Hello,

We clean station halls and shopping malls, and we want to build our own driverless scrubber-dryer: a robot that washes hard floors and takes the dirty water up again in the same pass. We plan 1,000 a year.

It should clean at least 1,000 m² an hour at a top speed of 0.8 m/s, and run for three hours on a charge. Rate it for a payload of 25 kg of water and neutral detergent, with at least 20 litres of clean water to a fill. The floor must be fit to walk on behind it, in bends too.

It has to pass an 800 mm door, be no longer than 950 mm, and stay under 1,200 mm so that people can see over it. Empty, it may weigh 110 kg. It meets 1:12 ramps, and must climb them fully loaded and hold there with the power off.

People and stairs are all around it. It must slow to 0.2 m/s near anything it sees, stop when it touches someone, and never drive forward over a step or platform edge. It needs an emergency stop to IEC 60947-5-1. One person must be able to push a dead robot away.

It charges at our existing wall dock. The dock's two contacts are 52 mm apart and 250 mm above the floor, on a nose that reaches 200 mm out from the wall, and supply 20 A.

Our cleaners have no tools. They must be able to change worn brushes, take off the drying unit and empty the tanks by hand.

Our works and its regular suppliers cover casting, plastics and rubber moulding, 3D printing, machining, sheet metal, welding, extrusions, forging, tube work, coating and circuit board assembly.

Regards,
Head of equipment

# The design

**What a shift asks for**

At 0.8 m/s, 1,000 m² an hour needs a 0.35 m path. If 15% goes on overlapping lanes, that becomes 0.41 m. I size loads for 85 kg empty, my estimate, plus the 25 kg payload: 110 kg.

Scrubbing takes about 680 W: fan 250, brushes 260, wheels 70, brake coils 22, pump and valve 25, controls 53. Three hours is 2 kWh. Lead-acid at 35 Wh/kg would weigh 58 kg and bring the robot to 127 kg, over the limit. A 25.6 V, 80 Ah lithium iron phosphate pack weighs 16 kg, so I take that.

**Brushes between castors and wheels**

One disc 410 mm across would do the width, but it has to stand between the castors and the drive wheels. Compared with a pair of small discs it adds about 175 mm to a robot that is already 823 mm long, which breaks the 950 mm limit. I use two 220 mm discs, 230 mm apart. Their outer tufts splay to 236 mm, so the tracks overlap by 6 mm and scrub 466 mm. They turn against each other, so their drag doesn't steer the robot.

With 100 N on a brush, friction of 0.4 and an 80 mm mean radius, each needs 3.2 Nm. The bought planetary gear motors give 6.5 Nm at 176 rpm.

The deck must lift for travel and follow the floor at work. Vertical slides would sit in grit and dirty water. Four 120 mm trailing links on 8 mm pins in polymer bushes keep the deck level instead. A 500 N self-locking actuator lifts the deck's 11 kg (108 N). It travels 40 mm, and its last 8 mm, with the brushes already down, compresses a spring. I expect 130 to 200 N on the pair, still to be measured.

The deck is 3 mm stainless sheet, laser cut and bent. A bought brush hangs by magnets on an aluminium hub, so with the deck raised it pulls off by hand once the side cover is off. The gap between front band and tyre is about 205 mm at a brush's height, too narrow for a 220 mm disc, so the foot of the band and its rubber rises from 27 to 40 mm at both ends. A brush standing on the floor is 34 mm high and slides out flat beneath it.

**Driving and holding**

On a 1:12 ramp 110 kg pulls back with 90 N, and rolling adds about 22 N. On 171.5 mm tyres that is 4.8 Nm a wheel. The hub motors are rated at 8 Nm and peak at 16. A hub motor needs no gearbox or chain in the wet, and leaves the middle free for the battery. Spring-applied 12 Nm brakes hold 280 N against the 90 N. A foot lever on each frees it without current.

Each wheel hangs on one side of a bent bracket. With three quarters of the weight on the pair, 405 N acts 35 mm from the bracket's mid-plane: 14 Nm, or 45 MPa beside the axle hole in 6 mm steel. A threefold shock makes 135 MPa. In 4 mm plate the same shock would make 300 MPa, above S235's yield.

Anti-tip wheels stand 142 mm behind the axle and 20 mm above the floor. At the foot of the ramp they dip by 12 mm, so the tyres keep their grip.

**Picking the water up again**

A squeegee fixed to the frame would swing outward in bends and miss the wet track. Mine trails from a pivot 80 mm behind the axle and swings 22° each way, up to polyurethane buffers. It is 723 mm wide, well beyond the brushes. Two curved rubber blades lead the water to a suction port in the middle of a cast aluminium beam. Two small wheels set the blade height.

A rope lifts it, 80 mm from the pivot. Some 40 N of weight at 180 mm needs 90 N, and the actuator gives 200. At work the rope is slack, so the blades follow the floor. Hand knobs in open slots let the beam pull free if it snags.

**Tanks above, battery below**

The battery reaches up to 385 mm, so the tanks stand side by side on a shelf at 430 mm. Both are rotationally moulded HDPE from one mould, with different ports cut afterwards. The fan draws up to 10 kPa. A flat 4 mm wall of 296 x 484 mm would bow in by more than its own thickness, so three sunken hoops run round each tank.

The pump stops at the low-level float, which would leave about 3 litres in the clean tank. A hand tap low on its back wall drains it through the rear door. A metre of 12 mm hose, not in the model yet, comes in the box, to push into the tap and lead the water to a bucket or gully.

The base is 4 mm steel, laser cut, bent, welded and powder coated. Above it stand four sawn 20 x 20 aluminium profiles with bent 3 mm aluminium sheet between them. Half the payload on the shelf's rear flange, over 390 mm between posts, gives 23 MPa.

The covers are mostly ABS. Thermoforming would suit 1,000 a year, but it can't form the screw bosses inside, and each would have to be glued on. I injection mould them with walls mostly 4 mm thick and about 1° of draft.

**Stopping on a wet floor**

The drive wheels run behind the brushes, on the wet film. Two sensors look down at 45° from a height of 236 mm, and see the floor 278 mm ahead of the castors. A tenth of a second at 0.8 m/s uses 80 mm. The remaining 198 mm needs 1.6 m/s², or 178 N at the tyres. The motors can give 373 N at peak; the grip has to be proved.

The whole lower front band is the bumper, sliding 12 mm on two rods. A push on its top edge acts 78 mm above them. With friction of 0.2, a guide jams once that lever exceeds 2.5 times its length. One 16 mm block would be at 4.9, so each rod runs in two acetal blocks that span 72 mm, at 1.1. The rod ends push switch levers aside and slide on past them.

The stop button, both side covers and the controller's heartbeat feed a safety relay. It orders a quick stop and drops the contactor half a second later, and then the wheel brakes fall in.

**Cables, assembly and service**

Everything electrical under the base has potted leads, plugged in above it in the dry. The wheel cables stay low on the base, and most others are tied to the shelf, the frame's sheets and its posts. Lid and deck have slack loops.

The base is welded and coated first. Then come posts, castors and wheels, the deck's actuator, the deck from the bench, the squeegee's actuator, shelf and electronics. The battery slides in from the right. Sensors, front band and shell follow, then tanks, top frame, lid and remaining covers. Brushes and squeegee go on last.

The suction hose rises left of centre, so the dock contacts sit 85 mm to the right. Their faces lie 148 mm inside the rearmost rigid point, the raised squeegee's wheels, and the dock's nose reaches 200 mm.

**Against the brief**

- 1,000 m² an hour: met between stops for water, about 1,140 with 15% overlap. A turn tighter than 1 m radius costs about 2 x 25 / 4 = 12.5 s for lifting and lowering the squeegee, so the 440 s an hour to spare cover at most 35 of them; other lanes must be joined by wider bends. Stops for water come off the same time: at the pump's full 1.5 l/min, the 18 litres that the dirty-water tank takes last 12 minutes, so the smallest flow that still cleans has to be worked out.
- Three hours: missed at constant full load. 2,048 Wh at 680 W is 3.0 hours to flat, but the controller shuts down at 10%, after 2.7. Three hours need 2,040 / 0.9 = 2,267 Wh, and the 680 W is an estimate, so the pack must grow to 100 Ah, which is 2,560 Wh and about 4 kg heavier; its fit under the shelf has to be worked out.
- Payload of 25 kg: met, as the shelf's 23 MPa, or 69 in a threefold shock, stay well below the 160 MPa at which its 5052-H32 sheet may yield. Clean water: met, 24 litres, of which about 21 lie above the low-level float.
- Door, length, height: met at 723, 823 and 1,053 mm over the rigid parts; the suction hose can bow further back, but stays within 950. Swung fully aside, the squeegee reaches 381 mm from the centre line and makes the robot about 850 mm long, so doors are taken straight.
- 110 kg empty: 85 kg estimated, 89 with the larger pack, which adds under 4% to the loads above; to be weighed.
- Ramp: met on torque and brake; wet grip to be tested.
- Edges ahead: to be tested on soapy tile. With the centre of gravity some 0.4 m up, my estimate, and 0.355 m between the axles, braking shifts 178 x 0.4 / 0.355 = 200 N of the drive wheels' 810 N to the castors. The brushes, pressed down with up to 200 N at 0.165 m behind the castors' axles, take off another 200 x 0.165 / 0.355 = 93 N. 178 N from the remaining 517 N takes a grip of 0.34, which soap may deny, so the controller slows the robot to 0.2 m/s as soon as the lower front camera sees an edge. The middle of its view meets the floor 838 mm ahead of the castors. If it takes 0.2 s, or 160 mm, to see the edge, 400 mm are left for slowing down before the two sensors see it too. That needs 0.75 m/s², or 83 N, and a grip of 83 / (810 - 93 - 93) = 0.13. The stop from 0.2 m/s then takes a grip of about 0.01. Edges alongside: missed, as the sensors look 140 mm out from the centre line and the tyres reach 236 mm, so an edge less than about 9° off the robot's course can get to a drive wheel first. A further sensor must look down ahead of each drive wheel.
- Slowing to 0.2 m/s: set in the wheel drive; detection to be tested.
- Stop on touch: missed at the sides, at the back and above the front band, where nothing senses contact; pressure-sensitive edges must go there. On the band, missed by the sum and still to be tested: at 1.6 m/s² the robot needs 12.5 mm from 0.2 m/s, plus its reaction time, more than the bumper has left after its switch trips. Its slide must grow, so the band must stand further forward to clear the castors, and the edge sensors must still see past it; how far, within the 950 mm, has to be worked out.
- Emergency stop: a two-contact button in the standard 22.3 mm hole; its certificate to IEC 60947-5-1 is to be checked.
- Dry floor: to be tested. A turn on the spot presses the squeegee into its buffers, where it can't trail, so the controller scrubs only in bends of at least 1 m radius. There the squeegee, reckoned to its wheels 237 mm behind the pivot, stands at atan(80 / 1,000) + asin(237 / 1,003) = 18°, short of the buffers at 22°. Before a tighter turn the brushes must be off the floor for 0.6 m, so that the squeegee passes the last wet floor. At 10 mm/s their actuator first takes 0.8 s, or 0.64 m at full speed, to unload the 8 mm of spring. So the controller shuts off the water and starts to lift the brushes 1.3 m before such a turn, then stands still until the squeegee is up, and only then turns.
- Pushing a dead robot: met with brushes and squeegee raised, about 22 N on the level with both levers down. If it dies while scrubbing, both stay down, and the brushes alone drag with up to 80 N (200 N at a friction of 0.4); to be tested.
- Dock: met for the contacts' spacing (52 mm), height (250 mm) and reach (148 of 200 mm). The leads are AWG12 for its 20 A; how warm the contacts get, and finding the dock, are to be tested.
- Work without tools: met for the squeegee, the dirty-water tank and the brushes, which pass under the front band with 40 - 34 = 6 mm to spare. Met for the clean tank but for about 0.7 litres below its tap, which a sponge takes up through the 130 mm mouth.

One weak spot remains. The dirty-water float trips at about 18 litres, so a full clean tank may need an emptying stop before it is used up. The clean tank needs a fill mark at 21 litres, which leaves 18 above its low-level float; the model lacks it so far.

Platform edges and water left in bends hold up its release for safety until their tests are passed. The model below has none of these changes yet:

- Holding up its release for safety: stopping on touch, and sensing edges alongside.
- Holding it up because the brief asks for it: running time.

design.py (build123d, millimetres) builds the pieces and their assembly, and ends with product, the parts list, where each made piece names the folder of its shop programs. Its other words: bodies: what moves as one, the first standing still; joins: how the copies of a body hold; joints: a tree, each at 0 in the pose drawn; stops: copies that meet at the end of a range; loops: pins that close a linkage; couples: gears, screws, belts and cables; followers: pushed along until they touch; rolls: how it runs on the floor; springs: their two ends; cables: drawn only; order: each copy with the way it comes from, and how far; show: about six seconds of the product at work; along: threaded on before the wire is fixed; carries: the load of its use; yearly: how many are made in a year; spec: the ratings, loads, sizes and flows of such a product; drives: what moves each axis; tools: tool points with their payload; harnesses: wires and cables with their ends, holds and runs, cut to length. Part 1 of 7:

FILE: design.py
"""Driverless floor scrubber-dryer. It drives toward -y; its own left is +x."""

from functools import cache
from math import asin, copysign, cos, degrees, hypot, radians, sin, sqrt, tan

from build123d import *


SIDES = (1, -1)  # left, right
LEFT, RIGHT, BACK, FRONT, UP, DOWN = (1, 0, 0), (-1, 0, 0), (0, 1, 0), (0, -1, 0), (0, 0, 1), (0, 0, -1)
ORIGIN = (0, 0, 0)
STANDING = (Align.CENTER, Align.CENTER, Align.MIN)
HANGING = (Align.CENTER, Align.CENTER, Align.MAX)
FAR, HIGH = 500, 1100  # clear of the body
CLEAR = {3: 3.4, 4: 4.5, 5: 5.5, 6: 6.6, 8: 9}  # ISO 273 clearance holes
CLINCH = {4: (5.4, 7.9, 2), 5: (6.4, 8.7, 2)}  # self-clinching nuts: shank, body, height
STANDOFF_D, STANDOFF_L = 4.2, 10
INSERT_D, INSERT_L, BOSS_D = 6, 8, 11
GROMMET_HOLE, GROMMET_BORE = 26, 20
LARGE_WASHER = (20, 5.3, 1.5)
EDGE_BREAK, THREAD_RELIEF = 0.5, 2
SHOULDER_THREAD, SHOULDER_HOLE = 11, 6.2
SIDE_THREAD = (12.5, 15)  # M6 for a shoulder screw: thread, drilled depth
STUD_BALL, STUD_NECK, STUD_REACH, STUD_COLLAR, STUD_THREAD = 8, 6.5, 13.4, 2, 7  # ball studs of the pull-off covers
STUD_HOLE, STUD_LIP, STUD_SEAT = 12, 2, 7  # their grommets
STUD_GAP = STUD_COLLAR + STUD_LIP

# ---- Outer form ----
WALL, THIN_WALL = 4, 3
SEAM = 1  # gap between two covers
DRAFT = 1
WIDEST_Y = 200
# Half of the plan, as fractions of the half width and of the way from the widest line to the nose or tail
NOSE_PLAN = [(0.25, 0.997), (0.48, 0.976), (0.66, 0.931), (0.8, 0.858), (0.9, 0.755), (0.96, 0.61), (0.984, 0.42), (0.993, 0.21), (1, 0)]
TAIL_PLAN = [(0.3, 0.985), (0.56, 0.925), (0.77, 0.79), (0.92, 0.52), (1, 0)]
GRIP_PLAN = [(0.35, 0.998), (0.68, 0.98), (0.9, 0.875), (0.99, 0.63), (0.998, 0.31), (1, 0)]
# Rows: height, half width, nose y, tail y
BODY = ((0, 308, -328, 322), (200, 305, -314, 328), (400, 294, -301, 331), (600, 279, -287, 333), (800, 262, -271, 334), (1000, 242, -251, 334))
BAND = ((0, 316, -331, 324), (100, 314, -329, 324), (200, 312, -325, 324))
HEAD = ((780, 259, -274, 334), (1020, 232, -238, 329))
GRIP = ((780, 264, -273, 428), (900, 253, -262, 424), (1020, 244, -249, 420))
SKIRT_Z, SLOT_Z, SHELL_Z, HOOD_Z = 27, 172, 212, 795
BAND_END_Y, BAND_OPEN, BUMPER_TRAVEL = -136, 284, 12  # the band's ends slide back over the side covers
BAND_LAP = 1.2  # room between the two
BRUSH_GAP = (-174, 40, 6)  # the band's foot rises at its ends, so that a brush slides out under it: y, z, corner radius
COVER_START_Y = BAND_END_Y + SEAM
SLOT_APEX_Y, SLOT_SWEEP = -236, 19.5  # the back wall of the lidar slot is a shallow V
BELT_TABS = (125, 215)
BUMPER_TOP, BUMPER_PROUD = 68, 10
# Edges of the covers seen from the side: y, z, corner radius
SHELL_TOP = [(-FAR, 845), (-232, 845, 250), (88, 915)]
SHELL_REAR = [(WIDEST_Y - SEAM, 818), (WIDEST_Y - SEAM, 810), (12, 730, 75), (-61, SHELL_Z, 50)]
COVER_EDGE = [(COVER_START_Y, SLOT_Z), (157, 188, 40), (251, HOOD_Z)]
ARCH_Z = 125  # the squeegee swings under the tail
COVER_FOOT = [(FAR, ARCH_Z), (215, ARCH_Z, 25), (205, SKIRT_Z, 12), (COVER_START_Y, SKIRT_Z)]  # the arch leaves the squeegee room to squeeze its buffers
HANDLE_EDGE = [SHELL_TOP[-1], (FAR, 1007), (FAR, 955), SHELL_REAR[1], SHELL_REAR[0]]
HAND_HOLE, HANDLE_LIP = [(200, WIDEST_Y), (200, 394, 75)], 24
HANDLE_BOSSES = [(232, 292), (222, 362)]
STRIP_WIDTH, STRIP_Z, STRIP_END_Y, STRIP_T, STRIP_SUNK = 23, 535, 194, 2.5, 1.2
STRIP_SPRUE = (0, 556)  # y, z of the gate under the strip
PRY_NOTCH = (40, 14, 12)  # y, length, depth
DOOR_HALF, DOOR_SCREW_X = 170, 100  # rear door
VENT, VENT_Z, VENT_PITCH = (90, 6), 560, 16
PANEL = [(228, 274, 62), (203, 751, 50)]  # half outline: x, z, corner radius
PANEL_SUNK, PANEL_SEAT, PANEL_BEVEL = 1.5, 5, 7
PANEL_OPENING = [(214, 288, 50), (189, 735, 36)]
SPRUE_Z, SPRUE_BAR, SPRUE_HOLE = 532, 40, 6  # the bar lies between two rows of the power board's screws
FINGER_SLOT, FINGER_NOTCH = (82, 5), (44, 7)  # under the front panel; the notch steps down into the shell
WINDOW = (82, 30)  # depth cameras
UPPER_CAMERA, LOWER_CAMERA, LOWER_TILT = (0, -283, 458), (0, -285, 411), 28
UPPER_RECESS = [(-300, 166, 61.5, 469.5), (UPPER_CAMERA[1], 90, 36.5, UPPER_CAMERA[2])]  # y, width, height, z
LOWER_RECESS = [(-312, 89, 95), (-268, 49, 55)]  # y, half width at its top and at its foot
LOWER_RECESS_Z, LOWER_RECESS_FOOT_Y = (430, 391, 301), -303  # top, deepest, foot
RECESS_BLEND = 2.5
PLUG_X, PLUG_Y, PLUG_Z, PLUG_D, PLUG_HOLE = 69, -296.5, 437, 13, 8
PANEL_STANDOFF, CARRIER_BAR = (7.1, 25), 30  # the plugs cap the wells of two screws that lock the front panel to a bar of the carrier
SONAR_X, SONAR_Z, SONAR_D, SONAR_BEZEL = 113, 127, 20, 29
LIGHT_X, LIGHT_Z, LIGHT_H, LIGHT_RIM = (197, 286), 130, 22, 6
LIGHT_T, LIGHT_STUB_D, LIGHT_STUB_L = 1.5, 3.3, 2  # a stub at each end locates the ring and lights that end
LIGHT_SLOT, LIGHT_STRIP = 3, (154, 26, 3)  # an LED strip inside the band shines through a slot behind each straight of the ring
TAIL_LAMP, TAIL_LENS = (228, 192), (26, 16)  # y, z; diameter, height
TAIL_LAMP_X, TAIL_LAMP_D, LAMP_BRACKET = 288, 20, (48, 30)  # its seat behind the cover
POD_AT, POD_SLOPE, POD_RISE = (93, 847), 41.5, 32  # y and z of the middle of its flush edge; degrees
POD_LENGTH, POD_WIDTH, POD_SKEW, POD_WALL, POD_EDGE = 130, 41, 17, 2.5, 3.5
POD_WINDOW, POD_WINDOW_AT = (82, 19), (9, 20)
POD_SCREWS, POD_CABLE, POD_CABLE_D, POD_SEAT = [(-43, 28), (66, 28)], (9, 26), 18, 4.6
POD_BRACKET_Z, POD_BRACKET_H, POD_BRACKET_KNEE = 832, 40, 18  # ties the shell's wing to a rear post
LID_AT, LID_SLOPE = (0, 0, 993), 4.5
LID_PLAN = (238, -262, 334)  # half width, nose, tail
LID_RISE, LID_DROP, LID_BEVEL = 15, 25, 14
LID_GRIP = (108, 22, 13)  # finger recess: width, depth, height
LID_RECESS = (-72, 54, 13, 22)  # a shallow one in each side bevel: y, length, depth of its top and of its foot
LID_SCREWS = [(s * x, y) for s in SIDES for x, y in ((140, -170), (185, 40), (160, 240))]
SCREEN_AT, SCREEN = (0, 60), (180, 116)
STOP_AT, STOP_HOLE = (60, 220), 22.3  # IEC 60947-5-1
RESET_AT, RESET_HOLE = (-125, 100), 16
AERIAL_AT, AERIAL_HOLE = (-140, 172), 12
LID_CABLE_AT = (0, 288)
HINGE_X, HINGE_Y, HINGE_Z, HINGE_W, HINGE_D, HINGE_LEAF = 75, 338, 988, 50, 12, 3
HINGE_HOLES, HINGE_DROP, HINGE_REACH, HINGE_ARM_L, LID_OPEN = (-15, 15), 30, 50, 80, 85
HINGE_SPACER_D = 14  # metal from the hinges to the top frame; the hood only hangs on it
STAY, STAY_W, STAY_X, STAY_EYE_Y, STAY_EYE_DROP = 285, 16, -192, 166, 20  # sliding stay that ends the lid's travel
STAY_FOOT, STAY_SCREW_X, STAY_SCREW_PITCH = 30, STAY_X - 21, 32
RAIL_SLOT_H, RAIL_SLOT_W, RAIL_SCREW_Y = 20, 8.4, (-80, 40, 105)
CATCH_Y, CATCH_PITCH, STRIKE_T = -185, 36, 1.5

# ---- Chassis ----
STEEL_T, SHEET_T = 4, 3
BASE_Z = 160
BASE_TOP = BASE_Z + STEEL_T
BASE_HALF, BASE_TAIL, BASE_FLANGE = 280, 312, 42
BASE_NOSE = [(100, -303, 30), (195, -275, 30), (245, -222, 30)]
BASE_FLANGE_Y, BASE_SCREW_Z, BASE_STUD_Y = (-125, 190), 136, (-70, 60)
AXLE_Y, TRACK, TYRE_D, TYRE_W = 135, 420, 171.5, 52
AXLE_D, AXLE_FLATS, AXLE_L = 16, 14, 29
BRAKE_D, BRAKE_L, BRAKE_GAP = 96, 24, 2  # the spring-applied brake, in a sealed case on the axle's outer end
RELEASE_LEVER, RELEASE_PAD, RELEASE_SWING = (108, 16, 3), 20, 24  # its freewheel lever: reach, width, thickness; the toe pad lies in the tail's arch
BRACKET_T, BRACKET_R, BRACKET_X, BRACKET_W = 6, 8, 178, 100
BRACKET_BOLT_X, BRACKET_BOLTS = 143, (-37.5, -12.5, 12.5, 37.5)
RIB_Y, RIB, RIB_TIE = (72, 194), (352, 30), (132, 8)
CASTOR_X, CASTOR_Y, CASTOR_H, CASTOR_D, CASTOR_TRAIL, CASTOR_HOLES = 100, -245, 100, 75, 25, 54
BRIDGE = (296, 76)
LEG_X, LEG_Y, LEG_W, LEG_FLANGE = 82, 277, 50, 24  # tail legs
TAIL_WHEEL_GAP = 20  # the anti-tip wheels run this far above the floor, and clear the foot of an 8 degree ramp
BUFFER_D, BUFFER_L, BUFFER_STUD, BUFFER_Z = 20, 25, 12, 86
ROD_X, ROD_Z, ROD_D, ROD_SHOULDER_D, ROD_START_Y, ROD_THREAD, ROD_TAIL = 175, 94, 8, 12, -291, 7.5, 16
ROD_COLLAR = (18, 3, 16)  # diameter, height, across flats
GUIDE, GUIDE_PITCH, GUIDE_BORE = (32, 16, 16), 22, (10.5, 8.3)  # a slot, in which the band may grow and slew
GUIDE_Y = (-252, -196)  # two blocks to a rod, far enough apart for a push on the band's top edge not to jam it
GUIDE_FRONT, GUIDE_REAR = GUIDE_Y[0] - GUIDE[1] / 2, GUIDE_Y[1] + GUIDE[1] / 2
GUIDE_Z = ROD_Z + GUIDE[2] / 2
SWITCH_PITCH, SWITCH_REACH, SWITCH_GAP, SWITCH_LIFT = 22, 16, 0.4, 3.2  # the rod pushes the lever aside and slides on past it; the switch trips half way
SWITCH_X, SWITCH_H, LEVER_HINGE, LEVER_SWING = ROD_X - 16, 10, (12, -9), 11  # inboard of the rod, where a push on the band's corner drives it
CLIFF_X, CLIFF_Y, CLIFF_Z, CLIFF_TILT = 140, -262, 236, 45
CLIFF, CLIFF_PITCH, CLIFF_NOTCH = (32, 20, 11), 25.4, (20, -272)  # the notch in the belt: width, y of its back
CLIFF_BRACKET, CLIFF_FOOT_HOLES = (26, 30, 38), [(18, s * 7) for s in SIDES]  # foot, height, reach
FRONT_POST, REAR_POST, PROFILE = (150, -165), (195, 215), 20
POST_BORE, POST_THREAD = 4.2, 16
SHELF_Z, SHELF_HALF, FLANGE, FLANGE_HOLE = 430, 270, 32, 21
SHELF_STUD_Y, BRACE_SCREW_Y = (40, 150), (-20, -6)
HANDLE_SCREW_Z = (825, 905)
REAR_CARRIERS = ((430, 256), (720, 236))  # height, half width
PANEL_TAB_Y, REAR_TAB_Y = 192, 250
LOCK_TAB, LOCK_TAB_Y, LOCK_TAB_ANGLES = (60, 18), (110, 224), (90, 125)  # two tabs lock each side panel, with screws under the side cover: pitch, width
COVER_SWITCH, COVER_SWITCH_Y, COVER_SWITCH_PITCH, MAGNET_GAP = (32, 14, 7), -5, 22, 4  # on the base's flange; it senses a magnet in the side cover
TOP_Z, TOP_FRONT_Y, TOP_FLANGE, TOP_UPSTAND = 922, -208, 74, 50
VISOR_BOSSES = [(128, 864), (128, 902)]
CARRIER_Y = -240
CARRIER_EDGE = [(234, 222, 6), (234, 258, 6), (202, 290, 10), (165, 700, 10), (143, 722, 10), (143, 765, 5), (160, 775, 5), (160, 815, 8)]
CARRIER_WINDOW = [(158, 352, 20), (126, 700, 20), (110, 770, 20)]
SPACER_Z, SPACER_D = (275, 795), 16
SHELL_BOSSES, PANEL_BOSSES = [(222, 240), (120, 798)], [(186, 322), (146, 680)]
CAMERA, CAMERA_GAP, CAMERA_HOLES, CAMERA_SPACER, CAMERA_SPACER_D = (90, 34, 22), 3.5, 45, 14, 8
CAMERA_BRACKET_T, CAMERA_BRACKET_W, CAMERA_BRACKET_SCREWS = 2, 80, [(s * 28, z) for s in SIDES for z in (300, 335)]
REAR_CAMERA = (-85, 300)  # x, z; it finds the dock and watches the way back
LIDAR, LIDAR_Z, LIDAR_HOLES = 60, 217, [(s * 22, 30) for s in SIDES]

# ---- Brush deck ----
DECK_Y, DECK_Z, DECK_R = AXLE_Y - 190, 70, 115
DECK_UP, DECK_DOWN, DECK_FLOAT = 12, 28, 12  # the actuator's stroke; once the brushes stand on the floor, the rest of it loads the spring
DECK_FLANGE, DECK_SKIRT, DECK_SKIRT_T, DECK_SCREW = (200, 28), 42, 2, (45, -17)
DECK_SKIRT_GAP, RIM_SCREW_ANGLES = 50, (-72, -24, 24, 72)
BRUSH_X, BRUSH_D, BRUSH_Z, BRISTLE, BRUSH_DISC = 115, 220, 20, 22, 12
DECK_RIM = (DECK_R - SHEET_T, SHEET_T, DECK_FLANGE[1] - SHEET_T, 10)  # hoops round each brush: inside radius, thickness, height, straight legs
DECK_STRIP = (DECK_R + DECK_SKIRT_T, 2, 14, BRUSH_X - 30)
DECK_STRIP_TOP = DECK_SCREW[1] + DECK_STRIP[2] / 2
TUFT_D, TUFT_FLARE, OUTER_TUFTS = 10, 12, 36  # the outer tufts splay to 236 across, so that the two tracks overlap by 6
GEARHEAD_D, GEARHEAD_PCD, GEARHEAD_PILOT, MOTOR_H = 80, 66, 40, 155
SHAFT_D, KEY, KEYWAY_TO = 14, (5, 5, 16), 9.3  # DIN 6885
HUB_HEX, HUB_HEX_H, HUB_D, HUB_FLANGE, HUB_NECK, HUB_H = 30, 10, 56, 8, 28, 24
HUB_Z = BRUSH_Z + BRISTLE + BRUSH_DISC - HUB_HEX_H
MAGNET, MAGNET_R, BRUSH_RING = (8, 3), 22, (56, 36, 1.5)
NOZZLE_Y, NOZZLE_THREAD, NOZZLE_H = -52, 8, 22
LINK, LINK_W, LINK_Z, LINK_Y = 120, 18, (100, 126), DECK_Y - 20
LUG_X, PIN_D, PIN_HOLE, BUSH_D, BUSH_FLANGE = 24, 7.95, 8.2, 10, 1
LINK_X = LUG_X + STEEL_T + BUSH_FLANGE
PIN_HEAD, PIN_PLAY, CLIP_GROOVE, CLIP_T, PIN_TAIL = (12, 2.5), 0.3, 6, 0.7, 3
TRUNNION, TRUNNION_Z = (47, 20, 16), 92
PUSH_ROD_D, PUSH_ROD_NECK, PUSH_ROD_THREAD, PUSH_ROD_HEAD, PUSH_ROD_HOLE = 10, 9, 14, (16, 4, 13), 24
DECK_SPRING, DECK_SPRING_FREE = (2.2, 16, 45), (10, 49)  # wire, outside, fitted length; coils, free length
ACTUATOR_Z, ACTUATOR_ROD = 335, 20
BUMPER_SPRING, BUMPER_SPRING_FREE = (1.4, 16, 28), (5, 34)

# ---- Squeegee, in its working position ----
PIVOT = (0, AXLE_Y + 80, 78)
SQUEEGEE_LIFT, SQUEEGEE_SWING = 12.5, 22  # the swing ends at the buffers on the tail legs
KNUCKLE, JOURNAL_D, JOURNAL_PLAY, POST_D = (48, 30, 36), 16, 0.06, 22
PIVOT_THREADS = [(5, 4.2, 14, 18), (8, 6.8, 20, 25)]  # foot and top: size, core, thread, drilled depth
BEAM_FRONT, BEAM_REAR = (370, 1700), (418, 820)  # y at the middle, radius
BEAM_HALF, BEAM_Z, BEAM_T = 338, 40, 20
BEAM_TOP = BEAM_Z + BEAM_T
LIP_Z, LIP_T, CHANNEL_HALF = 18, (4, 4.6), 260  # two lips back the blades against the suction
BLADE_T, BLADE_FLEX, FRONT_BLADE_HALF, REAR_BLADE_HALF = 3, 3, 343, 360
BLADE_NOTCH, BLADE_NOTCH_X = (6, 12), (-250, -150, -50, 50, 150, 250)
STRAP_T, STRAP_H, STRAP_THREAD = 1.5, 37, (9.5, 12)
FRONT_SCREW_X, REAR_SCREW_X = (-260, -150, -40, 40, 150, 260), (-280, -170, -50, 50, 170, 280)
SUCTION_D, SUCTION_BORE, SUCTION_HOSE, SPIGOT_L = 38, 32, 44, 60
CUFF_D, CUFF_BORE, CUFF_L, CUFF_GRIP = 48, 36, 45, 30  # push-on cuffs of the suction hose
KNOB_X, KNOB_Y, ARM_HALF = 55, 393, 73
ROLL_PLAY, WHEEL_SETTING = 2, 3  # slots: the blades rock 2 degrees with the floor, and their wheels are set up or down
SUPPORT_X, SUPPORT_Y, SUPPORT_D, SUPPORT_W, WHEEL_BORE = 110, 452, 50, 15, 8.1
SUPPORT_FOOT, SUPPORT_SCREWS = (81, 370), [(91, 379), (91, 401)]  # the inner front corner of a wheel's bracket on the beam
ROPE_D, ROPE_SLOT, ROPE_Y, ROPE_Z, WINCH_Y, WINCH_EYE_X = 1.5, (30, 10), 295, 205, 240, -62
PULLEY_R, PULLEY_D, PULLEY_W, PULLEY_GROOVE = 12, 28, 9, 2
KEEPER_R, KEEPER_ANGLE = 16.5, 25  # a screw beside each rim keeps the slack rope in its groove
WINCH_STROKE = 25  # more than lowers the blades, so that they follow turns and dips on a slack rope
TILT_PER_MM = degrees(1 / (ROPE_Y - PIVOT[1]))
WINCH_SCREW_X, PULLEY_SCREWS = (-175, -125), [(22, 242), (22, 268)]

# ---- Water and air ----
TANK, TANK_R, TANK_END_R, TANK_WALL = (192, 296, 484), 25, 14, 4
TANK_X, TANK_Y, TANK_Z = 99, 47, SHELF_Z + SHEET_T
NECK_D, NECK_H, MOUTH_D = 158, 26, 130
FOOT_D, FOOT_H, FOOT_Y = 56, 8, 80
HOOP_Z, HOOP_W, HOOP_DEPTH = (115, 215, 315), 24, 10
VENT_HOLE = 3
TANK_LID_D, TANK_LID_WALL = MOUTH_D + 18, 2.5
PAD, PAD_T, PAD_PITCH = (120, 40, 6), 7, 212  # length, width, corner radius
GASKET, GASKET_T = (MOUTH_D + 16, MOUTH_D - 10), 3
BASKET_RIM, BASKET_H, BASKET_FLAT, BASKET_STEP = 2, 128, 44, 24  # rim and wall; depth; from its axis to the flat; from the rim down to the flat
BASKET_PORT, BASKET_SLOT, BASKET_PITCH, BASKET_GASKET_BORE = 35, 3, 7, MOUTH_D - 3
SPILL_TRAY = [(188, -58, 45), (188, 150, 45), (105, 232, 20)]  # half outline
SPILL_T, SPILL_RIM, SPILL_AT, SPOUT, SPILL_HOSE = 3, 12, (-80, 214), (12, 8, 26), 16  # spout: outside, bore, length
INLET_Y, OUTLET_Y, ELBOW_REACH, ELBOW_DROP = (TANK_Y + BASKET_FLAT, 345), (172, 222), 35, 60
NIPPLE_IN = 24  # further suction spigots join the elbows to their hoses
HOSE_STRETCH, HOSE_CLAMP = 0.8, (9, 0.6)  # a hose's bore is this much under its spigot; width and thickness of a clamp's band
DRAIN_SPIGOT_L, FEED_SPIGOT_L, DRAIN_BARB = 42, 24, (26, 4)
HOOK_T, HOOK_RISE, HOOK_PITCH, HOOK_SPACER, HOOK_SPACER_D, COLLAR_H, TETHER_REACH = 2, 14, 24, 5, 10, 22, 68
PORT_Z, INLET_X, OUTLET_X = 865, 120, 55
FLOAT_HOLE, FLOAT_BARREL, FLOAT_Z = 22, 16, {1: 800, -1: 485}
DRAIN_AT, DRAIN_D, DRAIN_BORE, DRAIN_CUFF, DRAIN_OUTSIDE = (152, 152), 25, 20, 27.6, 31
DRAIN_PATH = [(*DRAIN_AT, 425), (*DRAIN_AT, 235), (146, 352, 235), (317, 352, 235), (317, 352, 316), (200, 342, 316), (200, 342, 690)]
DRAIN_SLEEVE = 172  # a plain end above the collar, pinched shut for pouring; its mouth stands above the float shut-off
HOSE_BEND, HOSE_RIB_PITCH = 40, 7
FEED_AT, FEED_HOLE, FEED_BORE = (-162, -3), 12, 8
TAP_L, TAP_GRIP = 44, 17
CLEAN_DRAIN, DRAIN_STEM = (-130, 454), 117  # x and z of the clean tank's drain; its tap stands outside the rear door
FAN_Y, FAN, FAN_MOUNT, FAN_PCD, FAN_ANGLES = 257, (100, 120), 10, 72, (0, 150, 210)
FAN_OUTLET, EXHAUST_L, DUCT_L = 25, 148, 360
PUMP_AT, PUMP_HOLES, PUMP_PORTS, PUMP_H = (-220, -70), (66, 70), (67, 23), 68
STRAINER_H, VALVE_H = 56, 44
TEE_AT, TEE_DROP, TEE_LEG = (0, -90), 12, 22  # behind the wheel drive, so that a drip misses it

# ---- Electrics ----
BATTERY, BATTERY_Y, TRAY_T, TRAY_RIM = (260, 180, 220), 105, 1.5, 14
HOLD_DOWN_X, HOLD_DOWN_SPAN, HOLD_DOWN_L = -40, 200, 250
DOCK_X, DOCK_Y, DOCK_Z, CONTACT_X, CONTACT_BLOCK, CONTACT_HEAD, CONTACT_L, CONTACT_THREAD = -85, 300, 250, 26, (84, 26, 36), (20, 4), 42, 18
CONTACT_HOLE, BLOCK_SCREWS, BLOCK_THREAD = 6.2, [(0, 10), (0, -10)], (11, 14)
ISOLATOR_X, ISOLATOR_Z, ISOLATOR_PITCH = 124, 285, 46
CHARGE_SOCKET_X, POWER_SWITCH_X = -20, 20  # beside the dock contacts, in holes like the stop button's
CONTACTOR_AT, FUSE_AT, FOOT_PITCH = (228, -70), (228, 30), 76
DRIVE_AT, DRIVE_HOLES = (0, -154), (140, 60)
TRAY_Y, TRAY_Z, TRAY_HALF, TRAY_ROOF = FRONT_POST[1] + PROFILE / 2, (445, 838), 160, 55
TRAY_SCREW_Z = (470, 760)
COMPUTER_AT, COMPUTER_HOLES = (0, 760), (100, 112)
RELAY_AT, RELAY_PITCH, RELAY_W = (95, 640), 96, 45
SPEAKER_AT, SPEAKER_PITCH = (-75, -150), 62
BOARD_T, BOARD_EDGE, BOARD_HOLE = 1.6, 5, 3.2
POWER_BOARD, POWER_BOARD_AT, POWER_BOARD_PROPS = (220, 110), (0, 520), [(-22, -50), (38, -20), (0, 44)]
LEAD_HOLE, LEAD_PITCH = 4.4, 14  # the contactor's two leads are soldered in, so that the battery's plug fits one socket only
CONTROL_BOARD, CONTROL_BOARD_AT = (150, 80), (-35, 642)
SENSOR_BOARD, SENSOR_BOARD_AT = (104, 60), (0, 290)
MATRIX_BOARD, MATRIX_Z, MATRIX_HOLES = (232, 88), 890, [(s * 111, v) for s in SIDES for v in (-30, 14)]
MATRIX_DOTS, MATRIX_PITCH = (40, 12), 5
# Sockets of the boards: family, place, turn, the net of each pin
LINK_NETS = "+12V GND +5V +5V GND GND FAN BRUSH_L BRUSH_R PUMP VALVE DECK_UP DECK_DOWN BLADE_UP BLADE_DOWN GND AMPS_BRUSH_L AMPS_BRUSH_R VOLTS_LOGIC VOLTS_AUX".split()
CAN_NETS = ["CAN_H", "CAN_L", "GND"]
LOOP_NETS = ["FEED_L", "FEED_R", "GUARD_L", "GUARD_R", "COVERS"]  # two pulsed channels, each through both bumper switches; the return from both cover switches
GUARD_NETS = [*LOOP_NETS, "RUN", "AHEAD", "ALIVE", "GND"]  # the wheel drive's quick stop and its forward enable, the controller's heartbeat
DRIVE_NETS, NOSE_BUS_NETS = [*CAN_NETS, "RUN", "AHEAD"], [*CAN_NETS, "+5V", "+12V", *LOOP_NETS]
MATRIX_NETS, COIL_NETS = ["+5V", "GND", "DOTS", "CLOCK", "LATCH", "BLANK"], ["COIL", "GND", "LOGIC", "MIRROR"]
POWER_SOCKETS = {
    "J1": ("XT90", (83, -31), 180, ["GND", "VBAT"]),
    "J2": ("Leads", (57, -31), 180, ["VBAT", "VDRIVE"]),
    "J3": ("XT60", (20, -44), 0, ["GND", "WHEELS"]),
    "J4": ("XT30", (-8, -44), 0, ["BRUSH_L_N", "BRUSH_L_P"]),
    "J5": ("XT30", (-36, -44), 0, ["BRUSH_R_N", "BRUSH_R_P"]),
    "J6": ("XT60", (-64, -44), 0, ["FAN_N", "FAN_P"]),
    "J7": ("Micro-Fit", (-90, -40), 0, ["DECK_A", "BLADE_A", "AUX", "AUX", "+12V", "DECK_B", "BLADE_B", "PUMP_N", "VALVE_N", "GND"]),
    "J8": ("Micro-Fit", (52, 45), 0, ["LOGIC", "GND"]),
    "J9": ("XH", (101, 20), 90, ["+12V", "GND"]),
    "J10": ("XH", (72, 45), 0, ["LOGIC", "GND", "COIL", "MIRROR"]),
    "J11": ("XH", (101, -9), 90, [*COIL_NETS, "+12V", "GND"]),
    "J12": ("IDC", (-35, 44), 90, LINK_NETS),
}
CONTROL_SOCKETS = {
    "J1": ("IDC", (0, -28), 90, LINK_NETS),
    "J2": ("XH", (52, 18), 0, CAN_NETS),
    "J3": ("PH", (-64, -24), 90, DRIVE_NETS),
    "J4": ("XH", (-64, -3), 90, NOSE_BUS_NETS),
    "J5": ("XH", (-64, 19), 90, ["FULL", "GND", "EMPTY", "GND"]),
    "J6": ("XH", (-52, 32), 0, MATRIX_NETS),
    "J7": ("XH", (56, -18), 90, GUARD_NETS),
}
SENSOR_SOCKETS = {
    "J1": ("XH", (0, 23), 0, NOSE_BUS_NETS),
    "J2": ("XH", (40, -12), 90, ["FEED_L", "CROSS_R", "CROSS_L", "GUARD_R", "FEED_L", "COVER_L"]),
    "J3": ("XH", (-40, -12), 90, ["FEED_R", "CROSS_L", "CROSS_R", "GUARD_L", "COVERS", "COVER_L"]),
    "J4": ("PH", (40, 6), 90, ["+5V", "PING_L", "ECHO_L", "GND", "+12V", "LIGHT_L"]),
    "J5": ("PH", (-40, 6), 90, ["+5V", "PING_R", "ECHO_R", "GND", "+12V", "LIGHT_R"]),
    "J6": ("PH", (40, 19), 90, ["+5V", "CLIFF_L", "GND"]),
    "J7": ("PH", (-40, 19), 90, ["+5V", "CLIFF_R", "GND"]),
}
MATRIX_SOCKETS = {"J1": ("XH side", (-85, -34), 0, MATRIX_NETS)}
# Sockets of bought units, in their own coordinates: plug, size of the shroud, mouth, way out, row of pins
SHROUD = 4
SOCKETS = {
    "Battery": [
        ("SB50", (38, 18), (134, -50, 165), LEFT, BACK),
        ("XT60", (18, 10), (DOCK_X, 94, 135), BACK, LEFT),
        ("JST PH 3", (10, 7), (-52, -94, 150), FRONT, LEFT),
        ("XT30", (13, 8), (-60, 94, 100), BACK, LEFT),
        ("JST XH 2", (10, 8), (-60, 94, 76), BACK, LEFT),
    ],
    "Contactor": [("JST XH 4", (15, 8), (0, -33, 40), FRONT, LEFT)],
    "Wheel drive": [
        *[("MR60", (21, 10), (s * 68, 14, 16), (s, 0, 0), BACK) for s in SIDES],
        *[("JST GH 9", (14, 6), (s * 68, -6, 16), (s, 0, 0), BACK) for s in SIDES],
        ("XT60", (18, 10), (20, -34, 30), UP, LEFT),
        ("JST PH 5", (14, 7), (-24, -34, 30), UP, LEFT),
        ("JST PH 3", (10, 7), (-50, -24, 30), UP, LEFT),
        *[("JST PH 2", (8, 7), (s * 68, 42, 16), (s, 0, 0), BACK) for s in SIDES],
    ],
    "Computer": [
        *[("USB-A", (16, 9), (s * 69, v, 30), (s, 0, 0), BACK) for v in (2, -16) for s in SIDES],
        ("RJ45", (16, 15), (-69, -35, 28), RIGHT, BACK),
        ("JST PH 2", (8, 7), (-69, 34, 30), RIGHT, BACK),
        ("USB-C", (12, 6), (69, 21, 30), LEFT, BACK),
        ("SMA", (8, 8), (69, -37, 14), LEFT, BACK),
        ("JST XH 3", (12, 8), (17, -53, 30), FRONT, LEFT),
        ("Micro-Fit 2x1", (9, 7), (36, -53, 30), FRONT, LEFT),
        ("USB-A", (16, 9), (-69, 20, 30), RIGHT, BACK),
    ],
    "Safety relay": [
        ("pluggable 3.81 4", (18, 10), (0, -33, 34), UP, LEFT),
        ("pluggable 3.81 6", (26, 10), (0, 33, 34), UP, LEFT),
        ("pluggable 3.81 9", (37, 10), (-RELAY_W / 2 - SHROUD, -8, 18), RIGHT, BACK),
    ],
    "Lidar": [("JST XH 2", (10, 8), (34, 0, 36), LEFT, BACK), ("RJ45", (16, 15), (-34, -5, 40), RIGHT, BACK)],
    **dict.fromkeys(("Front camera", "Rear camera"), [("USB-C", (10, 6), (47, 0, 9), LEFT, BACK)]),
    "Suction fan": [("XT60", (18, 10), (-41, 0, -90), RIGHT, UP)],
    "Deck actuator": [("Micro-Fit 2x1", (9, 7), (0, 40, -10), UP, LEFT)],
    "Squeegee actuator": [("Micro-Fit 2x1", (9, 7), (-100, 0, 18), UP, LEFT)],
    "Water pump": [("Micro-Fit 2x1", (9, 7), (0, -50, 60), UP, BACK)],
    "Water valve": [("JST XH 2", (10, 8), (0, -36, 32), UP, BACK)],
    "Cliff sensor": [("JST PH 3", (10, 7), (CLIFF[0] / 2 + SHROUD, 0, 0), LEFT, BACK)],
    "Tail lamp": [("JST XH 2", (10, 8), (0, 0, -18), DOWN, LEFT)],
    "Float switch": [("JST XH 2", (10, 8), (0, 0, 12), UP, LEFT)],
}
TIE_MOUNT_H, RING_T = 5, 1.2
CABLE_BUSHES, TOP_GROMMET, TRAY_GROMMET = [(165, 8), (-165, 8), (95, -181), (-95, -181)], (45, -135), (-122, 662)


# ---- Shapes that many pieces use ----
def frame(at, up=UP, x=None):
    """A place whose z points along up."""
    return Location(Plane(at, x_dir=x, z_dir=up))


def both(points):
    """The points, and their mirror images on the right side."""
    return [(s * p[0], *p[1:]) for s in SIDES for p in points]


def mirrored(vector):
    x, y, z = vector
    return Vector(-x, y, z)


def symmetric(half):
    """A closed outline from its left half."""
    return half + [(-c[0], *c[1:]) for c in reversed(half)]


def corners(size, at=(0, 0)):
    """The four points of a rectangular hole pattern."""
    return [(at[0] + a * size[0] / 2, at[1] + b * size[1] / 2) for a in SIDES for b in SIDES]


def polar(radius, angle):
    return radius * cos(radians(angle)), radius * sin(radians(angle))


def board_holes(size, at=(0, 0)):
    return corners((size[0] - 2 * BOARD_EDGE, size[1] - 2 * BOARD_EDGE), at)


def outline(points, grow=0):
    """A face through corners (u, v) or (u, v, radius)."""
    area = sum(a[0] * b[1] - a[1] * b[0] for a, b in zip(points, points[1:] + points[:1]))
    with BuildSketch() as sketch:
        Polygon(*[c[:2] for c in points][:: 1 if area > 0 else -1], align=None)
        for u, v, radius in (c for c in points if len(c) == 3):
            fillet(sketch.vertices().sort_by_distance((u, v, 0))[0], radius)
        if grow:
            offset(amount=grow, kind=Kind.INTERSECTION)
    return sketch.face()


def prism(face, plane, start, end):
    """A sketch drawn out along a plane's normal, from start to end."""
    return Solid.extrude(plane.offset(start) * face, plane.z_dir * (end - start))


def across(points, x0=-FAR, x1=FAR, grow=0):
    """A side outline (y, z) drawn across the robot."""
    return prism(outline(points, grow), Plane.YZ, x0, x1)


def lengthwise(face, y0=-FAR, y1=0):
    """A front outline (x, z) drawn along the robot."""
    return prism(face, Plane.XZ, -y1, -y0)


def stadium(size, at=(0, 0)):
    with BuildSketch() as sketch, Locations(at):
        SlotOverall(max(size), min(size), rotation=0 if size[0] > size[1] else 90)
    return sketch.face()


def block(xs, ys, zs):
    """A box between two values on each axis."""
    return Solid.make_box(*(abs(b - a) for a, b in (xs, ys, zs)), Plane((min(xs), min(ys), min(zs))))


def rod(at, way, d, length, d_end=None):
    """A cylinder, or a cone that ends at d_end."""
    plane = Plane(at, z_dir=way)
    return Solid.make_cone(d / 2, d_end / 2, length, plane) if d_end else Solid.make_cylinder(d / 2, length, plane)


def holes(points, d, way=UP, depth=20):
    """Holes that reach half their depth to each side of the points."""
    return [rod(Vector(p) - Vector(way) * depth / 2, way, d, depth) for p in points]


def turned(points):
    """A profile (radius, z) revolved about z."""
    return Solid.revolve(Plane.XZ * outline(points), 360, Axis.Z)


def flange(a, b, t, height, way=1):
    """A flange bent up (way 1) or down from the edge a to b of a sheet on z = 0, which lies left of that edge. The inside radius is t."""
    section = [(-1, 0), (2 * t, 0, 2 * t), (2 * t, height), (t, height), (t, t, t), (-1, t)]
    edge = Vector(b) - Vector(a)
    plane = Plane(b, x_dir=edge.cross(Vector(UP)), z_dir=-edge)
    return prism(outline([(c[0], c[1] if way > 0 else t - c[1], *c[2:]) for c in section]), plane, 0, edge.length)


def side_flanges(half, ys, t, height, way=1):
    """A flange on each side, with their outer faces at half."""
    return [flange(*[(s * (half - 2 * t), y) for y in ys[::s]], t, height, way) for s in SIDES]


def end_flange(y, xs, t, height, way, facing):
    """A flange whose outer face lies at y and looks back (facing 1) or forward."""
    return flange(*[(x, y - facing * 2 * t) for x in sorted(xs)[::-facing]], t, height, way)


def bent_strip(points, t):
    """The section of a strip whose outer face turns left through the points. The inside radius is t."""
    normals = [Vector(UP).cross(Vector(b) - Vector(a)).normalized() for a, b in zip(points, points[1:])]
    inner = [Vector(p) + (a + b) * t / (1 + a.dot(b)) for p, a, b in zip(points, normals[:1] + normals, normals + normals[-1:])]
    rows = ((points, 2 * t), ([(p.X, p.Y) for p in reversed(inner)], t))
    return outline([corner for row, radius in rows for corner in (row[0], *[(*p, radius) for p in row[1:-1]], row[-1])])


def cut(*shapes):
    """Takes the shapes away from the part that is being built."""
    add(list(shapes), mode=Mode.SUBTRACT)


def keep(shape):
    """Keeps of the part that is being built what lies inside the shape."""
    add(shape, mode=Mode.INTERSECT)


def opposite(piece, plane=Plane.YZ):
    """The right-hand piece from the left-hand one."""
    with BuildPart() as part:
        add(piece)
        mirror(about=plane, mode=Mode.REPLACE)
    return part.part


# ---- The outer form ----
def plan(z, half, nose, tail, inset=0, tail_plan=TAIL_PLAN):
    """The outline seen from above, set in by inset. Nose and tail lean in from the widest line, for draft."""
    edges, lean = [], tan(radians(DRAFT))
    for fractions, end, way in ((NOSE_PLAN, nose, 1), (tail_plan, tail, -1)):
        row = [(-u, v) for u, v in reversed(fractions)] + [(0, 1)] + fractions
        typical = GRIP[1] if fractions is GRIP_PLAN else BODY[2]
        steps = [hypot((b[0] - a[0]) * typical[1], (b[1] - a[1]) * (typical[2 if way > 0 else 3] - WIDEST_Y)) for a, b in zip(row, row[1:])]
        run = [sum(steps[:k]) for k in range(len(row))]
        ends = [Vector(way * lean, -way, 0), Vector(way * lean, way, 0)]
        points = [Vector(way * u * half, WIDEST_Y + v * (end - WIDEST_Y), z) for u, v in row]
        curve = Edge.make_spline(points, ends, parameters=run, scale=False)
        inward = [Vector(way, 0, 0), *(Vector(UP).cross(curve.tangent_at(p)) for p in points[1:-1]), Vector(-way, 0, 0)]
        edges.append(Edge.make_spline([p + n * inset for p, n in zip(points, inward)], ends, parameters=run, scale=False))
    return Wire(edges)


@cache
def skin(rows, inset=0):
    """The solid inside the outer form, or inside a surface that lies inset under it."""
    return Solid.make_loft([plan(*row, inset, GRIP_PLAN if rows == GRIP else TAIL_PLAN) for row in rows])


def on_skin(rows, start, way, inset=0):
    """Where a line from inside meets that surface, and the outward normal there."""
    hits = skin(rows, inset).find_intersection_points(Axis(start, way))
    return max(hits, key=lambda hit: hit[0].dot(Vector(way)))


def pierced(moulding, spots):
    """A moulding with the holes that are drilled in it afterwards: place, normal, diameter."""
    with BuildPart() as part:
        add(moulding)
        cut(*[holes([at], d, normal)[0] for at, normal, d in spots])
    return part.part


def insert_boss(at, way, length):
    """A drafted boss that starts at at, and its hole for an M5 heat-set insert, cored on toward the wall."""
    taper = length * tan(radians(DRAFT))
    seat = Vector(at) + Vector(way) * INSERT_L
    bore = [rod(at, way, INSERT_D, INSERT_L), rod(seat, way, 5.4, length - INSERT_L, 5.4 - taper)]
    return rod(at, way, BOSS_D, length + 2 * WALL, BOSS_D + 1.5 * taper + 0.2), bore


def add_bosses(rows, points, way, inset=WALL):
    """Adds insert bosses to the inside of the cover that is being built."""
    for at in points:
        boss, bore = insert_boss(at, way, (on_skin(rows, at, way, inset)[0] - Vector(at)).length)
        add(boss & skin(rows, inset - 1))
        cut(*bore)


def add_pillars(rows, points, seat_y=None):
    """Adds pillars for screws from behind, each with a flat seat outside."""
    for x, z in points:
        y = seat_y or screw_seat(x, z)
        add(rod((x, BASE_TAIL, z), BACK, 10, on_skin(rows, (x, 0, z), BACK, WALL - 1)[0].Y - BASE_TAIL, 10.5))
        cut(rod((x, BASE_TAIL, z), BACK, 6.1, 30, CLEAR[5]), rod((x, y, z), BACK, 12, 10))


def screw_seat(x, z):
    return round(on_skin(BODY, (x, 0, z), BACK)[0].Y - 1, 1)


def behind_slot(shift, z0, z1):
    """All that lies behind the V of the lidar slot, moved back by shift. The V leans forward, for draft."""
    sections = []
    for z in (z0, z1):
        apex = SLOT_APEX_Y + shift - (z - SLOT_Z) * tan(radians(DRAFT))
        wing = apex + FAR * tan(radians(SLOT_SWEEP))
        sections.append(Wire.make_polygon([(0, apex, z), (FAR, wing, z), (FAR, FAR, z), (-FAR, FAR, z), (-FAR, wing, z)]))
    return Solid.make_loft(sections, ruled=True)


@cache
def panel_recess(depth=0):
    """The bevelled seat of the front panel, or the same shape depth further in."""
    rings = []
    for grow, inset in ((PANEL_BEVEL, -0.5), (0, PANEL_SEAT + 0.5)):
        edge = outline(symmetric(PANEL)).outer_wire()
        outward = [edge.tangent_at(k / 72).cross(Vector(UP)) for k in range(72)]
        spots = [edge.position_at(k / 72) + (n.X * (grow - depth / 3), n.Y * (grow + depth / 4)) for k, n in enumerate(outward)]
        rings.append([on_skin(BODY, (p.X, 0, p.Y), FRONT, inset + depth)[0] for p in spots])
    rings = [[Vector(p.X, -350, p.Z) for p in rings[0]], *rings, [Vector(p.X, -150, p.Z) for p in rings[1]]]
    wires = [Wire([Edge.make_spline(ring, periodic=True, parameters=list(range(73)))]) for ring in rings]
    return Solid.make_loft(wires, ruled=True) - skin(BODY, PANEL_SEAT + depth)


def camera_recesses(grow=0):
    """The two hollows in the front panel; grown, they give the back of its wall."""
    upper = Solid.make_loft([(Plane.XZ.offset(-y - grow) * stadium((w + grow, h + 1.6 * grow), (0, z))).outer_wire() for y, w, h, z in UPPER_RECESS])
    top, deepest, foot = LOWER_RECESS_Z
    sections = []
    for (y, top_half, foot_half), lean in zip(LOWER_RECESS, (0, 1)):
        half = [(foot_half + 1.4 * grow, foot - grow + lean, 9 + grow), (top_half + 1.4 * grow, top + grow - lean, 6 + grow)]
        sections.append((Plane.XZ.offset(-y) * outline(symmetric(half))).outer_wire())
    roof = [(LOWER_CAMERA[1] + (LOWER_CAMERA[2] - z) * tan(radians(LOWER_TILT)), z) for z in (top + 20, deepest)]
    floor = (2 * LOWER_RECESS_FOOT_Y - roof[1][0], 2 * foot - deepest)
    return upper, Solid.make_loft(sections) & across([*roof, floor, (-FAR, floor[1]), (-FAR, top + 20)], grow=grow)


def strip_zone(grow=0):
    """The trim strip follows the shell's rear edge."""
    shell = SHELL_TOP + SHELL_REAR + [(-FAR, SHELL_Z)]
    zone = across(shell, 0, grow=STRIP_WIDTH + grow) - across(shell, 0, grow=SEAM - 4 * grow)
    return zone & across([(-100, STRIP_Z - 40 - grow), (STRIP_END_Y + grow, STRIP_Z + 80 - grow), (STRIP_END_Y + grow, 815), (-100, 815)], 0)


def lid_form(rows):
    """A solid through outlines of the lid: height, inset."""
    return Solid.make_loft([plan(z, *LID_PLAN, inset) for z, inset in rows])


def lid_crown(inset=0):
    """The top of the lid, with its rounded edge."""
    angles = range(0, 81, 20)
    radius = (LID_RISE - inset) / sin(radians(angles[-1]))
    return lid_form([(z - (0.1 if inset and not z else 0), inset + radius - u + z / 15) for u, z in (polar(radius, a) for a in angles)])


def under_lid():
    """All that lies below the shut lid."""
    return LID * block((-FAR, FAR), (-FAR, FAR), (-FAR, -LID_DROP - SEAM))


def pod_place(side):
    """x runs down the pod, z out of the shell."""
    at, normal = on_skin(BODY, (0, *POD_AT), (side, 0, 0))
    along = Vector(0, *polar(1, -POD_SLOPE))
    return frame(at + normal * 0.1, normal, along - normal * along.dot(normal))


LID = Location(LID_AT, (LID_SLOPE, 0, 0))
POD_FACE = Location((*POD_WINDOW_AT, POD_EDGE + POD_WINDOW_AT[1] * tan(radians(POD_RISE))), (POD_RISE, 0, 0))
LIGHT_ENDS = [on_skin(BAND, (x, 0, LIGHT_Z), FRONT)[0] for x in LIGHT_X]
LIGHT_CHORD = LIGHT_ENDS[1] - LIGHT_ENDS[0]
LIGHT_PLACE = frame(LIGHT_ENDS[0] + LIGHT_CHORD / 2, LIGHT_CHORD.cross(Vector(UP)), LIGHT_CHORD)
LIGHT_STUB_X = (LIGHT_CHORD.length - LIGHT_RIM) / 2
SHELF_SCREW_Z = SHELF_Z + SHEET_T - FLANGE_HOLE
PANEL_SCREWS, PANEL_SEAT_Y = both([(PLUG_X, PLUG_Z)]), CARRIER_Y + SHEET_T - PANEL_STANDOFF[1]
SIDE_PANEL_STUDS = [(SHELF_HALF, y, SHELF_Z + FLANGE_HOLE) for y in SHELF_STUD_Y] + [(REAR_CARRIERS[1][1], PANEL_TAB_Y, REAR_CARRIERS[1][0] + FLANGE_HOLE)]
SIDE_COVER_STUDS = [(BASE_HALF, y, BASE_SCREW_Z) for y in BASE_STUD_Y] + [(half, REAR_TAB_Y, z + FLANGE_HOLE) for z, half in REAR_CARRIERS]
SIDE_PANEL_BOSSES, SIDE_COVER_BOSSES = ([(x + STUD_GAP, y, z) for x, y, z in row] for row in (SIDE_PANEL_STUDS, SIDE_COVER_STUDS))
LOCK_SCREWS = [(BASE_HALF, LOCK_TAB_Y[0], BASE_SCREW_Z), (REAR_CARRIERS[0][1], LOCK_TAB_Y[1], REAR_CARRIERS[0][0] + FLANGE_HOLE)]
LOCK_BOSSES = [tuple(Vector(at) + (SHEET_T, *polar(LOCK_TAB[0], angle))) for at, angle in zip(LOCK_SCREWS, LOCK_TAB_ANGLES)]
COVER_SWITCH_SCREWS = [(BASE_HALF, COVER_SWITCH_Y + s * COVER_SWITCH_PITCH / 2, BASE_SCREW_Z) for s in SIDES]
COVER_MAGNET = (BASE_HALF + COVER_SWITCH[2] + MAGNET_GAP, COVER_SWITCH_Y, BASE_SCREW_Z)
DOOR_SCREWS = both([(DOOR_SCREW_X, z) for z in (BASE_SCREW_Z, *(z + SHEET_T - FLANGE_HOLE for z, _ in REAR_CARRIERS))])
HOOK_SCREWS = [(DOOR_SCREW_X - x, DOOR_SCREWS[2][1]) for x in (0, HOOK_PITCH)]
HINGE_SCREW_X = [s * HINGE_X + x for s in SIDES for x in HINGE_HOLES]
HINGE_IN_LID = (LID.inverse() * Location((0, HINGE_Y, HINGE_Z))).position
HINGE_PAD_Y = HINGE_Y - HINGE_D / 2
LID_HINGE_SCREWS = [(x, HINGE_IN_LID.Y - HINGE_REACH) for x in HINGE_SCREW_X]
LID_STAY_SCREWS = [(STAY_SCREW_X, STAY_EYE_Y + s * STAY_SCREW_PITCH / 2) for s in SIDES]
RAIL_SCREWS = [(STAY_SCREW_X, y) for y in RAIL_SCREW_Y]
RAIL_SLOT_Z = TOP_Z + SHEET_T + RAIL_SLOT_H


def stay_ends(opening):
    """The stay's pin on the lid and its pin in the rail (y, z), with the lid that many degrees open."""
    eye = (Pos(0, HINGE_Y, HINGE_Z) * Rot(-opening, 0, 0) * Pos(0, -HINGE_Y, -HINGE_Z) * LID * Pos(0, STAY_EYE_Y, -LID_DROP - STAY_EYE_DROP)).position
    return (eye.Y, eye.Z), (eye.Y - sqrt(STAY**2 - (eye.Z - RAIL_SLOT_Z) ** 2), RAIL_SLOT_Z)


def stay_slope(opening):
    return degrees(asin((stay_ends(opening)[0][1] - RAIL_SLOT_Z) / STAY))


# ---- Covers ----
def main_shell_moulding():
    with BuildPart() as part:
        add(skin(BODY))
        keep(across(SHELL_TOP + SHELL_REAR + [(-FAR, SHELL_Z)]))
        cut(panel_recess())
        cut(skin(BODY, WALL) - panel_recess(WALL))
        cut(*(lengthwise(outline(symmetric(PANEL_OPENING))) - lengthwise(stadium((FAR, SPRUE_BAR), (0, SPRUE_Z)))).solids())
        cut(lengthwise(stadium((FINGER_SLOT[0], FINGER_SLOT[1] + 2), (0, PANEL[0][1] + 1))))
        cut(lengthwise(stadium(FINGER_NOTCH, (0, PANEL[0][1] - 2))))
        add_bosses(BODY, [(x, CARRIER_Y, z) for x, z in both(SHELL_BOSSES)], FRONT)
    return part.part


def main_shell_holes():
    spots = [(on_skin(BODY, (0, 0, SPRUE_Z), FRONT, PANEL_SEAT)[0], FRONT, SPRUE_HOLE)]
    for s in SIDES:
        for (x, y), d in [(POD_CABLE, POD_CABLE_D)] + [(at, CLEAR[3]) for at in POD_SCREWS]:
            seat = Plane(pod_place(s) * Pos(x, s * y))
            spots.append((seat.origin, seat.z_dir, d))
    return spots


def make_main_shell():
    return pierced(main_shell_moulding(), main_shell_holes())


def panel_wells(grow=0):
    """The hollows of the front panel's two screw wells; grown by the wall, their outsides."""
    floor = PANEL_SEAT_Y - THIN_WALL + grow
    length = floor - PLUG_Y
    flare, d = 2 * tan(radians(0.55)), PLUG_HOLE + 1.4 * grow
    return [rod((x, floor, z), FRONT, d - flare * length, length + 5, d + flare * 5) for x, z in PANEL_SCREWS]

def make_front_panel():
    with BuildPart() as part:
        add(skin(BODY, PANEL_SUNK))
        keep(lengthwise(outline(symmetric(PANEL))))
        cut(*camera_recesses())
        fillet([edge for face in part.faces() for rim in face.inner_wires() for edge in rim.edges()], RECESS_BLEND)
        cut(skin(BODY, PANEL_SUNK + THIN_WALL).cut(*camera_recesses(THIN_WALL), *panel_wells(THIN_WALL)))
        cut(*panel_wells(), *holes([(x, PANEL_SEAT_Y, z) for x, z in PANEL_SCREWS], CLEAR[4], BACK))
        cut(*[lengthwise(stadium(WINDOW, (0, z))) for _, _, z in (UPPER_CAMERA, LOWER_CAMERA)])
        cut(lengthwise(stadium((FINGER_SLOT[0], 2 * FINGER_SLOT[1]), (0, PANEL[0][1] - 1))))
        add_bosses(BODY, [(x, CARRIER_Y - STUD_GAP, z) for x, z in both(PANEL_BOSSES)], FRONT, PANEL_SUNK + THIN_WALL)
    return part.part


def band_room(wall):
    """The room inside the band. Its ceiling rises toward the rear as well, for draft."""
    ceiling = [(y, SLOT_Z - 0.8 * wall + (y - BAND_END_Y) * tan(radians(0.6))) for y in (-FAR, 0)]
    return skin(BAND, wall) & across([*ceiling, (0, 5), (-FAR, 5)])


def band_travel(grow=0):
    """What the band's ledge keeps free for the belt, and its ends for the side covers."""
    belt = behind_slot(-BUMPER_TRAVEL - SEAM - grow, BASE_Z, SHELL_Z) & block((-BAND_OPEN - grow, BAND_OPEN + grow), (-FAR, 0), (0, FAR))
    foot, top = (on_skin(BODY, (0, BAND_END_Y + BUMPER_TRAVEL, z), LEFT)[0].X + BAND_LAP + grow for z in (SKIRT_Z, SLOT_Z))
    ends = [(Plane.XZ.offset(-y) * outline(symmetric([(foot - less, SKIRT_Z - 5), (top - less, SLOT_Z + 5)]))).outer_wire() for y, less in ((BAND_END_Y - BUMPER_TRAVEL - 4 - grow, 4), (BAND_END_Y + 1, -0.25))]
    return belt, Solid.make_loft(ends)


def light_slots(grow=0):
    """The slots behind both corner lights. They run along the mould's pull, and open out toward the inside."""
    reach, lean, slots = (LIGHT_CHORD.length - LIGHT_H) / 2 + LIGHT_SLOT + grow, tan(radians(DRAFT)), []
    spots = {u: on_skin(BAND, (LIGHT_PLACE * Pos(u * reach, 0, -20)).position, Plane(LIGHT_PLACE).z_dir)[0] for u in (k / 4 for k in range(-4, 5))}
    for s, z in corners((2, LIGHT_H - LIGHT_RIM)):
        section = [(y, z + way * (LIGHT_SLOT / 2 + grow + y * lean)) for y, way in ((-2, -1), (20, -1), (20, 1), (-2, 1))]
        slots.append(Solid.make_loft([Wire.make_polygon([(s * (p.X + u * y * lean), p.Y + y, p.Z + v) for y, v in section]) for u, p in spots.items()]))
    return slots


def brush_gap():
    """The way out for a brush that stands on the floor. It rises toward the rear, for draft."""
    y, z, radius = BRUSH_GAP
    return across([(y, 0), (y, z, radius), (0, z - y * tan(radians(DRAFT))), (0, 0)])


def front_band_moulding():
    top = [(y, SLOT_Z + (y - BAND_END_Y) * tan(radians(0.6))) for y in (-FAR, BAND_END_Y)]
    with BuildPart() as part:
        add(skin(BAND))
        keep(across([*top, (BAND_END_Y, SKIRT_Z), (-FAR, SKIRT_Z)]))
        fillet(part.edges().filter_by(lambda e: e.length > 700).sort_by(Axis.Z)[-1], WALL)
        cut(band_room(WALL))
        cut(*band_travel())
        cut(*light_slots())
        cut(brush_gap())
        for s in SIDES:
            # Rib through the boss, on which the rod's collar bears
            with BuildSketch(Plane.XZ.offset(-ROD_START_Y)), Locations((s * ROD_X, ROD_Z)):
                Rectangle(2.2, 60)
            add(extrude(amount=20, taper=-DRAFT, mode=Mode.PRIVATE) & skin(BAND, WALL - 1))
        add_bosses(BAND, both([(ROD_X, ROD_START_Y, ROD_Z)]), FRONT)
    return part.part


def front_band_holes():
    stubs = [Plane(LIGHT_PLACE * Pos(s * LIGHT_STUB_X, 0, 1)) for s in SIDES]
    left = [(*on_skin(BAND, (SONAR_X, 0, SONAR_Z), FRONT), SONAR_D), *[(stub.origin, stub.z_dir, LIGHT_STUB_D + 0.5) for stub in stubs]]
    return left + [(mirrored(at), mirrored(normal), d) for at, normal, d in left]


def make_front_band():
    return pierced(front_band_moulding(), front_band_holes())


def bumper_form():
    middle, half = (SKIRT_Z + BUMPER_TOP) / 2, (BUMPER_TOP - SKIRT_Z) / 2
    bulge = [(-1, 0.2), (-0.6, 0.75), (0, 1), (0.6, 0.7), (1, 0.1)]
    return Solid.make_loft([plan(middle + h * half, *BAND[0][1:], -p * BUMPER_PROUD) for h, p in bulge])


def make_bumper():
    with BuildPart() as part:
        add(bumper_form())
        keep(block((-FAR, FAR), (-FAR, BAND_END_Y), (0, FAR)))
        cut(skin(BAND))
        cut(brush_gap())
    return part.part


def make_light_guide_left():
    """An opal racetrack on the band's corner, lit from behind along its whole length."""
    local = LIGHT_PLACE.inverse()
    with BuildPart() as part:
        with BuildSketch():
            SlotOverall(LIGHT_CHORD.length, LIGHT_H)
            SlotOverall(LIGHT_CHORD.length - 2 * LIGHT_RIM, LIGHT_H - 2 * LIGHT_RIM, mode=Mode.SUBTRACT)
        extrude(amount=40, both=True)
        cut(local * skin(BAND))
        add([rod((s * LIGHT_STUB_X, 0, -LIGHT_STUB_L), UP, LIGHT_STUB_D, 10, LIGHT_STUB_D + 0.3) for s in SIDES])
        keep(local * skin(BAND, -LIGHT_T))
    return part.part


def make_light_guide_right():
    return opposite(make_light_guide_left())


def belt_screws():
    return both([(x, round(SLOT_APEX_Y + x * tan(radians(SLOT_SWEEP))) + 14) for x in BELT_TABS])
